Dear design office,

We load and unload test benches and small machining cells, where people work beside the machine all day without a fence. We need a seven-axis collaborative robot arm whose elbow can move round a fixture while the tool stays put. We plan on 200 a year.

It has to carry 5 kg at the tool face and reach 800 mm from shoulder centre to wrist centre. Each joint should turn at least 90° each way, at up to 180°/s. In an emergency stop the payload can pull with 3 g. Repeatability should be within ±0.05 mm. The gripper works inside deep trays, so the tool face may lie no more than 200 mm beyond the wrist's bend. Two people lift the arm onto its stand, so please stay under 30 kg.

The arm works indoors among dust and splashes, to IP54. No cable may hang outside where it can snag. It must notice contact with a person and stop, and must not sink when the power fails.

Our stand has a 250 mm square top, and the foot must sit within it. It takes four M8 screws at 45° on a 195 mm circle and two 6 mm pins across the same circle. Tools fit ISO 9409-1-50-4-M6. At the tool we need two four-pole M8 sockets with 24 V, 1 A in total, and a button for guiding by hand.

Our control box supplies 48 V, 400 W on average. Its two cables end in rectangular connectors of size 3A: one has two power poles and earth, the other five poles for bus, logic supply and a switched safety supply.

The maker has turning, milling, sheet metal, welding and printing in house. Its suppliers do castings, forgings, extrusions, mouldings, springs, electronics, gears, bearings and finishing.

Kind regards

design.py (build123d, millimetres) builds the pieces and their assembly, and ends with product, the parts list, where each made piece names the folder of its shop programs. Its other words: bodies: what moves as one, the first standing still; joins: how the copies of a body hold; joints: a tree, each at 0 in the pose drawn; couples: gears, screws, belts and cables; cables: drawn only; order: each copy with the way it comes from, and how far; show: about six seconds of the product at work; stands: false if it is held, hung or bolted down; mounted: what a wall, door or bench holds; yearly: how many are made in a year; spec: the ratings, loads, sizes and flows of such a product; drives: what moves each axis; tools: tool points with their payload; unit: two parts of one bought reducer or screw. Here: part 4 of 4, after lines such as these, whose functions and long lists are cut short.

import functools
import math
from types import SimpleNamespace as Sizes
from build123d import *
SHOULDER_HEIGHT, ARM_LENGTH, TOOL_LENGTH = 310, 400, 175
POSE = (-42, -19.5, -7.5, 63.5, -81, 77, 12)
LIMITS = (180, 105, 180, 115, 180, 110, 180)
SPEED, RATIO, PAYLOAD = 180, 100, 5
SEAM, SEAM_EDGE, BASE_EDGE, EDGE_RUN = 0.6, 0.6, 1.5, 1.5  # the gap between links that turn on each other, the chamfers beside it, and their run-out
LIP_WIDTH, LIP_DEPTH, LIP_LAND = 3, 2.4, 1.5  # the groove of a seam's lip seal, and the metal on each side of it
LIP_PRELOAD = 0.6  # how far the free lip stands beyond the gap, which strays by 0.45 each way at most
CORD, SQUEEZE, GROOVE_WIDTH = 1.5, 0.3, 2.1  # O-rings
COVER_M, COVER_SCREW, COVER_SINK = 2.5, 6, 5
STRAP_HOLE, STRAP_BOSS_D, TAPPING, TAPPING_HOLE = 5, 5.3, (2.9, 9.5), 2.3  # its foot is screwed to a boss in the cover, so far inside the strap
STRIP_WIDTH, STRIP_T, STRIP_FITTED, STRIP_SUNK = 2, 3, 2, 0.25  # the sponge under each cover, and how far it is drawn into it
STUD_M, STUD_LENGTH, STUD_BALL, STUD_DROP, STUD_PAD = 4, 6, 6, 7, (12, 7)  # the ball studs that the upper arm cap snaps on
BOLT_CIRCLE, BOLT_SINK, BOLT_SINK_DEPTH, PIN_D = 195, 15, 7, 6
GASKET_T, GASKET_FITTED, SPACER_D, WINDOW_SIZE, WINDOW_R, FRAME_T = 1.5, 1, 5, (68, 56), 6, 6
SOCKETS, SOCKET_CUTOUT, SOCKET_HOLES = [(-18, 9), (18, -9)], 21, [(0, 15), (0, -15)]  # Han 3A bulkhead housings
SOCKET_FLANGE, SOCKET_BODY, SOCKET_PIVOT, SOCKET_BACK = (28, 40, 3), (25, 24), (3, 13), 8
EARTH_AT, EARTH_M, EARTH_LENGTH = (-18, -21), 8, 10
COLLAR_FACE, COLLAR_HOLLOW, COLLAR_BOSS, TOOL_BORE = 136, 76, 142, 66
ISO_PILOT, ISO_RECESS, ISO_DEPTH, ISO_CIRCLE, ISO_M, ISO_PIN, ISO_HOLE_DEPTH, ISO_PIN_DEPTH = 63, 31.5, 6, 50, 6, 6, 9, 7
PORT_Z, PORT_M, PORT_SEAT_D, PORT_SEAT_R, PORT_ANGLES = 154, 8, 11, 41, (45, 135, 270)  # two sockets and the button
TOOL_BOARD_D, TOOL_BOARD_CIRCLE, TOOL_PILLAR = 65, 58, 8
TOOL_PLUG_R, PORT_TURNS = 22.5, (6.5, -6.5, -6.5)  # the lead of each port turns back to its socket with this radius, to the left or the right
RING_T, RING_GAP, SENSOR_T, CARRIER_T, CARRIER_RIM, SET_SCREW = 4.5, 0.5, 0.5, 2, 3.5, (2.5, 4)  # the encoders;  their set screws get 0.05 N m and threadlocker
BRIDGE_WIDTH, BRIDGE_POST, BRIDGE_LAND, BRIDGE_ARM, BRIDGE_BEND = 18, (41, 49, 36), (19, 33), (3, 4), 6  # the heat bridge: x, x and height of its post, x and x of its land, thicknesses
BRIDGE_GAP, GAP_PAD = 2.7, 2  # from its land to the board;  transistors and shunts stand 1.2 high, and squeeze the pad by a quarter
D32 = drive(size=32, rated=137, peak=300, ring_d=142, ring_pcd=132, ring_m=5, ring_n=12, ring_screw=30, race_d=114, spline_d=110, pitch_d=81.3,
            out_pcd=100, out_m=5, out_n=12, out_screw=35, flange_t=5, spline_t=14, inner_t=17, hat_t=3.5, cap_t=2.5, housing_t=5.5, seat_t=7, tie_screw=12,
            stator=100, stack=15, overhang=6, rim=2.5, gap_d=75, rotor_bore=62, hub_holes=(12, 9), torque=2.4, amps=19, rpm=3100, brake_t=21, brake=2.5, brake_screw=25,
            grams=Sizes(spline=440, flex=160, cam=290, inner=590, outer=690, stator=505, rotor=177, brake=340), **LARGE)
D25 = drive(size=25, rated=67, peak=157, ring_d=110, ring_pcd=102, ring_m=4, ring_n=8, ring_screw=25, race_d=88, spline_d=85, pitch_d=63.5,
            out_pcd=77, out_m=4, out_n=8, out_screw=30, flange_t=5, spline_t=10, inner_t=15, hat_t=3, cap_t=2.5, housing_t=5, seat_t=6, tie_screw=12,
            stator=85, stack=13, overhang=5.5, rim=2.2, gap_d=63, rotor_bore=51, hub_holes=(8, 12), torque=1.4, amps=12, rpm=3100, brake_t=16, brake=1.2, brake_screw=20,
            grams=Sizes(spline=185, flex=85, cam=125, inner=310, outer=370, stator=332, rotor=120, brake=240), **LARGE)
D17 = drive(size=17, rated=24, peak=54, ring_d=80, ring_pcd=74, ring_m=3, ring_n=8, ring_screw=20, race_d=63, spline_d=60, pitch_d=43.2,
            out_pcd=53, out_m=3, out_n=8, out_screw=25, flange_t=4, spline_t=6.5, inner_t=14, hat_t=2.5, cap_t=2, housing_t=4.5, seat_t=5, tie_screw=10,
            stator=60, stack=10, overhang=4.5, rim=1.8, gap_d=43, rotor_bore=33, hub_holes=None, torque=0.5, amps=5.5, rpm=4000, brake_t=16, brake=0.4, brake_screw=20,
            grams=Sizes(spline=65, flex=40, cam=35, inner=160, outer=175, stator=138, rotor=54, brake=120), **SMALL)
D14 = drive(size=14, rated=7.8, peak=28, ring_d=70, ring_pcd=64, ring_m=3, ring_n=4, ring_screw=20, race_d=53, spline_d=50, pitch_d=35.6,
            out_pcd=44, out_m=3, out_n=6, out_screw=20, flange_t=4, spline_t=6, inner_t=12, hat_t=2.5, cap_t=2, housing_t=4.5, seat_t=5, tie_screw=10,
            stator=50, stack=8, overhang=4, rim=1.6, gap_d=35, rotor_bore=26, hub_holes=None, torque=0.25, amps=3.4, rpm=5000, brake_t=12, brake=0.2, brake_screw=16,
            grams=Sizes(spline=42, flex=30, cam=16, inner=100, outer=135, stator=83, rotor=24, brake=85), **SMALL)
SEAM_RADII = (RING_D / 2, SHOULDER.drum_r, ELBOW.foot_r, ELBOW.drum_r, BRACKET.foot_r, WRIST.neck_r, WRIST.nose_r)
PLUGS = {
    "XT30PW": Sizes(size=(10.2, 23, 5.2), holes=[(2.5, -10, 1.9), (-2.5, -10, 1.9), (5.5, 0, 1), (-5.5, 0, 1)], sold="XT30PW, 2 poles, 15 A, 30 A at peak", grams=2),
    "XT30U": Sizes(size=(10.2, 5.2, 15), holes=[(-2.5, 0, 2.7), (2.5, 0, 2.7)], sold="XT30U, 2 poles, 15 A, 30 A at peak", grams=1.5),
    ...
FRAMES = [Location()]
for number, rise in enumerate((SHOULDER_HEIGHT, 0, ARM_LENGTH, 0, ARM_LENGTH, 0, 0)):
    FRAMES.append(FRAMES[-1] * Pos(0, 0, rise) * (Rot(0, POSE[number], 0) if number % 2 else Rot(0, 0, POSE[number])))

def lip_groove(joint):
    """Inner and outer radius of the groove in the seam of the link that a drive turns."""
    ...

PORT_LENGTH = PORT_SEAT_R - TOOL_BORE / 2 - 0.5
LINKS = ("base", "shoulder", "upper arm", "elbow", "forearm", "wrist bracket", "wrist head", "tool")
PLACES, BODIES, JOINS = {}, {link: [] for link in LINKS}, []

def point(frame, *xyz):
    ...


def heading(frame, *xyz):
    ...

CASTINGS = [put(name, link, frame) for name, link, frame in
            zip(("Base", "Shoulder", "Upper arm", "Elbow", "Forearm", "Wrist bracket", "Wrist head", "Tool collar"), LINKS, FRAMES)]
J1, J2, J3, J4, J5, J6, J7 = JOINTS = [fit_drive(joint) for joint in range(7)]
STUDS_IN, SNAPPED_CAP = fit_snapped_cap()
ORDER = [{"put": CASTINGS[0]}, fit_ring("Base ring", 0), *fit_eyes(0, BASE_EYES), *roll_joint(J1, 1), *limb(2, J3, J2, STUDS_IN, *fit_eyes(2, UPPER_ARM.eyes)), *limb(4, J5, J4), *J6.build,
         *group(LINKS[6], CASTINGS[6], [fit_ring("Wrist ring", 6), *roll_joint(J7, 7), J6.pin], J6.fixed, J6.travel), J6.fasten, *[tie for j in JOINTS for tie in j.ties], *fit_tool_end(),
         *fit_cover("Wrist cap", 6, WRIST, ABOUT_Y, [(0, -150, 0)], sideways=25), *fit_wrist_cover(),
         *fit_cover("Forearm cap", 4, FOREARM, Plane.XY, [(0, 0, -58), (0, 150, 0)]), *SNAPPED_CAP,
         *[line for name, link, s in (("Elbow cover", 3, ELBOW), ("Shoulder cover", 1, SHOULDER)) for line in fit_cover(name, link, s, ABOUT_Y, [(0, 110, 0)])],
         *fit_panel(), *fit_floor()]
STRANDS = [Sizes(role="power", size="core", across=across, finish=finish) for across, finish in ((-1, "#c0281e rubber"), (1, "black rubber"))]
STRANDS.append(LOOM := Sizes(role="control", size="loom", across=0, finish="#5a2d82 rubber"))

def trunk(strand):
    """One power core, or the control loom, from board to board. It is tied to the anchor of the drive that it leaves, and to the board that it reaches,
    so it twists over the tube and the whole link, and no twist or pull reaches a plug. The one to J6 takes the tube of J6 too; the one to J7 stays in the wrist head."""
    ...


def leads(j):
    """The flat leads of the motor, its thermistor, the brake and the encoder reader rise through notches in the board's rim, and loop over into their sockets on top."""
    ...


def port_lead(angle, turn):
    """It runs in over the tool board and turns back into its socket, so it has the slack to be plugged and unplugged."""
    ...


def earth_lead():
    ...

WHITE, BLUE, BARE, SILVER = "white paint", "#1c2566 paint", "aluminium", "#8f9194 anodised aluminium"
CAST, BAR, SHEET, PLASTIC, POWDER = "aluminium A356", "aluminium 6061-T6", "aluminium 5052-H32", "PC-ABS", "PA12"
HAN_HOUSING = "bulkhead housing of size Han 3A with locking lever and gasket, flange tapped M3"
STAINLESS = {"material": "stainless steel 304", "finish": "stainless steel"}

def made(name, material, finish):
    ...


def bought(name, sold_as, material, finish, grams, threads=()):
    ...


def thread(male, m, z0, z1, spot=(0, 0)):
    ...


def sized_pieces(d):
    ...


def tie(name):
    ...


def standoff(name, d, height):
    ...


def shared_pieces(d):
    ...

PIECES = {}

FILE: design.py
for entry in [
    # The foundry brings the castings to T6 before they are machined, and washes the sand out
    *[made(name, CAST, WHITE) for name in ("Base", "Shoulder", "Upper arm", "Elbow", "Forearm", "Wrist bracket", "Wrist head")],
    # The four deep covers are moulded. The two shallow ones, of which one has claws, are cheaper sintered from powder and smoothed.
    made("Shoulder cover", PLASTIC, WHITE), made("Elbow cover", PLASTIC, WHITE), made("Wrist cover", POWDER, WHITE), made("Base floor", SHEET, BARE),
    made("Upper arm cap", POWDER, BLUE), made("Forearm cap", PLASTIC, BLUE), made("Wrist cap", PLASTIC, BLUE),
    *[made(name, BAR, SILVER) for name in ("Wrist ring", "Tool collar", "Tool housing", "Tool flange")],
    made("Base ring", BAR, "#12285c anodised aluminium"), made("Connector plate", "stainless steel 304", "blackened steel"), made("Gasket", "foam", "black rubber"),
    bought("Ball stud", f"ball stud M{STUD_M} x {STUD_LENGTH}, ball {STUD_BALL}, stainless", *STAINLESS.values(), 2.3, [thread(True, STUD_M, 0, -STUD_LENGTH)]),
    bought("Gasket spacer", f"spacer {SPACER_D} x 3.2 x {GASKET_FITTED}, stainless", *STAINLESS.values(), 0.1),
    *[bought(f"{name} seal", f"self-adhesive strip of soft closed-cell silicone sponge, {STRIP_WIDTH} x {STRIP_T}", "foam", "#1c2566 rubber" if "cap" in name else "grey rubber", 0.8)
      for name in ("Upper arm cap", "Forearm cap", "Wrist cap", "Shoulder cover", "Elbow cover", "Wrist cover", "Base floor")],
    *[bought(f"Seam seal {2 * r:g}", f"face lip seal {2 * lip_groove(joint)[1]:g} x {LIP_WIDTH} x {LIP_DEPTH + SEAM + LIP_PRELOAD:g}, NBR, greased", "rubber NBR", "black rubber", round(r / 25, 1))
      for joint, r in enumerate(SEAM_RADII)],
    *[made(name, "steel DC01", "zinc steel") for name in PLACES if name.startswith("Cover strap")], made("Heat bridge", BAR, BARE), standoff("Tool pillar", D14, TOOL_PILLAR),
    bought("Gap pad", f"soft insulating gap pad {BRIDGE_LAND[1] - BRIDGE_LAND[0]} x {BRIDGE_WIDTH} x {GAP_PAD}, 3 W/mK, adhesive on one side", "silicone", "grey rubber", 1.5),
    made("Tool board", "FR4", "green"), *map(sized_pieces, (D32, D25, D17, D14)), *map(shared_pieces, (D32, D17)),
    bought("Socket housing", HAN_HOUSING, "zinc", "nickel", 26, [thread(False, 3, 0, SOCKET_FLANGE[2], spot) for spot in SOCKET_HOLES]),
    bought("Socket lever", HAN_HOUSING, "steel", "blackened steel", 8),  # it swings on the housing's pivots, and is drawn fixed
    bought("Power insert", "Han Q 2/0 pin insert, 2 poles and earth, 40 A", "PC", "black plastic", 14), bought("Bus insert", "Han Q 5/0 pin insert, 5 poles, 16 A", "PC", "black plastic", 14),
    bought("Earth socket", "earth socket 4 mm, M8 x 1, closed, with sealing ring", "brass", "nickel", 11, [thread(True, EARTH_M, 0, -EARTH_LENGTH)]),
    bought("Tool socket", "sealed M8 panel socket, 4 poles, with leads of 28 AWG", "brass", "nickel", 4, [thread(True, PORT_M, 0, -PORT_LENGTH)]),
    bought("Button body", "sealed push button M8, 24 V, with leads", "brass", "nickel", 4, [thread(True, PORT_M, 0, -PORT_LENGTH)]),
    bought("Button cap", "sealed push button M8, 24 V, with leads", "PC", "#e01b1b plastic", 0.4),  # it travels half a millimetre, and is drawn fixed
    *[bought(f"Socket {kind}", f"socket with keyed plug, {plug.sold}", "PA6", "#e8c020 plastic" if "30" in kind else "#e8e2d0 plastic", plug.grams) for kind, plug in PLUGS.items()],
    *[tie(name) for name in PLACES if name.startswith("Board tie")], {"Tool seal": {"bought": f"ORING {TOOL_BORE}x{CORD}"}, "Set screw": {"bought": "ISO4026 M{}x{}".format(*SET_SCREW)}},
    # Screws through a cover, the panel or the tool end are the self-sealing kind, with an O-ring sunk under the head. All others get threadlocker,
    # and the faces of a drive that hold its grease get flange sealant
    {"Panel screw": {"bought": "ISO7380 M3x8", **STAINLESS}, "Earth nut": {"bought": "ISO4035 M8x1"}, "Tapping screw": {"bought": "TAPPING {}x{}".format(*TAPPING)}},
    {name: {"bought": "ISO4762 " + name.split()[1], **(STAINLESS if name.startswith(f"Screw M{COVER_M}") else {})} for name in PLACES if name.startswith("Screw ")},
]:
    PIECES |= entry


def hinge(name, on, moves, number):
    frame = FRAMES[number + 1]
    return {"name": name, "type": "hinge", "on": on, "moves": moves, "at": point(frame, 0, 0, 0), "axis": heading(frame, *((0, 1, 0) if number % 2 else (0, 0, 1)))}


def move(seconds, *angles):
    return {"move": {j.name: angle - drawn for j, angle, drawn in zip(JOINTS, angles, POSE)}, "seconds": seconds}


TOOL_POINT = point(FRAMES[7], 0, 0, TOOL_LENGTH)
product = {
    "name": "7A seven-axis collaborative robot arm",
    "yearly": 200,
    "pieces": PIECES,
    "bodies": BODIES,
    "joins": JOINS,
    "joints": [*[hinge(j.name, LINKS[k], LINKS[k + 1], k) | {"range": [-LIMITS[k] - POSE[k], LIMITS[k] - POSE[k]]} for k, j in enumerate(JOINTS)],
               *[hinge(j.rotor, j.case, j.rotor, k) for k, j in enumerate(JOINTS)]],
    # The flexspline stands still and the circular spline is the output, so the motor makes one turn more than the ratio.
    "couples": [{"follows": j.rotor, "drive": j.name, "ratio": -RATIO - 1 if j is J6 else RATIO + 1, "between": j.gear, "unit": True} for j in JOINTS],
    "drives": [{"joint": j.name, "by": j.motor, "rated": j.d.rated, "peak": j.d.peak, "speed": SPEED, "brake": True} for j in JOINTS],
    "tools": [{"on": "Tool flange-1", "at": TOOL_POINT, "payload_kg": PAYLOAD}],
    # Three 48 V rails come from the control box, which is left out:
    # Motor rail, 8 A on average and 25 A at peak, 16 A slow fuse: power socket, then red and black cores from board to board (14 AWG up to J4, and 20 AWG behind
    #   the 6.3 A fuse at J4's outlet). Each board has electrolytics and a suppressor on it, and the box's precharge and its brake chopper (53 V) lie on
    #   the arm's side of the contactors, so they take what the motors return, also during a stop.
    # Enable rail, 1 A fuse: bus socket and violet loom. It feeds the brakes alone (by a transistor and the black lead), and nothing else can feed it. They open one after
    #   the other (0.25 A up to J4, 0.13 A beyond, for 0.2 s each), and are then held at 14 V by pulses: 0.2 A and 10 W for all seven, 1.7 W of it in the wrist head.
    #   On a stop the motors halt the arm, and then two contactors open this rail and the motor rail. Each coil empties into an 18 V zener diode, whatever a
    #   processor does, and its springs close in about 15 ms. Processors and gate drivers outlast that on the electrolytics, also when the mains fail, and short the windings.
    #   To free a person, a hold-to-run button on the box feeds this rail with the motor rail off, and the chosen joint's brake opens.
    # Logic rail, 1 A fuse, on through a stop: bus socket and violet loom. On each drive board it joins the motor rail through two diodes, and feeds the gate driver and
    #   a 100 V converter behind a suppressor. That makes 3.3 V, 0.1 A for processor, crystal, bus transceiver and the reader of both encoders (grey lead).
    #   A second converter on the tool board makes 24 V, 1 A for both tool sockets and the hand-guiding button (black leads).
    # Motors: six transistors on each drive board, by the orange lead. Each phase has a four-wire shunt that is read both ways, and the gate driver trips on overcurrent.
    #   At the joint's rated and peak torque: 15 and 30 A (J1, J2), 8 and 17 A (J3, J4), 3.7 and 7.5 A (J5, J6), 1.5 and 4.8 A (J7).
    #   The processor reads a thermistor beside the transistors and one in the winding (white lead), and stops the arm at 80 and 120 C.
    # The loom is five loose fine-strand cores in a sleeve (24 AWG up to J4, 26 AWG beyond): logic, 0 V, CAN high and low, enable. The first four go on to the tool board,
    #   where the bus ends. Its 0 V meets the black core in the box, and on each drive board only through a resettable fuse of 125 mA, so it carries no motor current.
    #   Its plugs and those of the power cores pass the tubes, one after the other. Earth: power socket to the earth socket on the plate.
    "cables": [*[run for strand in STRANDS for run in trunk(strand)], *[lead for j in JOINTS for lead in leads(j)], *map(port_lead, PORT_ANGLES, PORT_TURNS), earth_lead()],
    "order": ORDER,
    "show": [move(1.5, -75, 25, 0, 100, 0, 55, -60), move(1.5, 0, -25, 60, 20, -60, -40, 30), move(1.5, 110, 50, -25, 60, 20, 75, 130), move(1.7, *POSE)],
    "stands": False,
    "mounted": ["Base-1"],
    "spec": {"grams": 24000, "volts": 48, "watts": 400, "ip": 54, "mates": [["Tool flange-1", f"PCD {ISO_CIRCLE}"], ["Base-1", f"PCD {BOLT_CIRCLE}"]],
             # The payload at 3 g, in an emergency stop, and each joint's rated torque
             "loads": [{"on": "Tool flange-1", "newtons": 30 * PAYLOAD, "way": [0, 0, -1], "at": TOOL_POINT}, *[{"joint": j.name, "newton_metres": j.d.rated} for j in JOINTS]]},
}
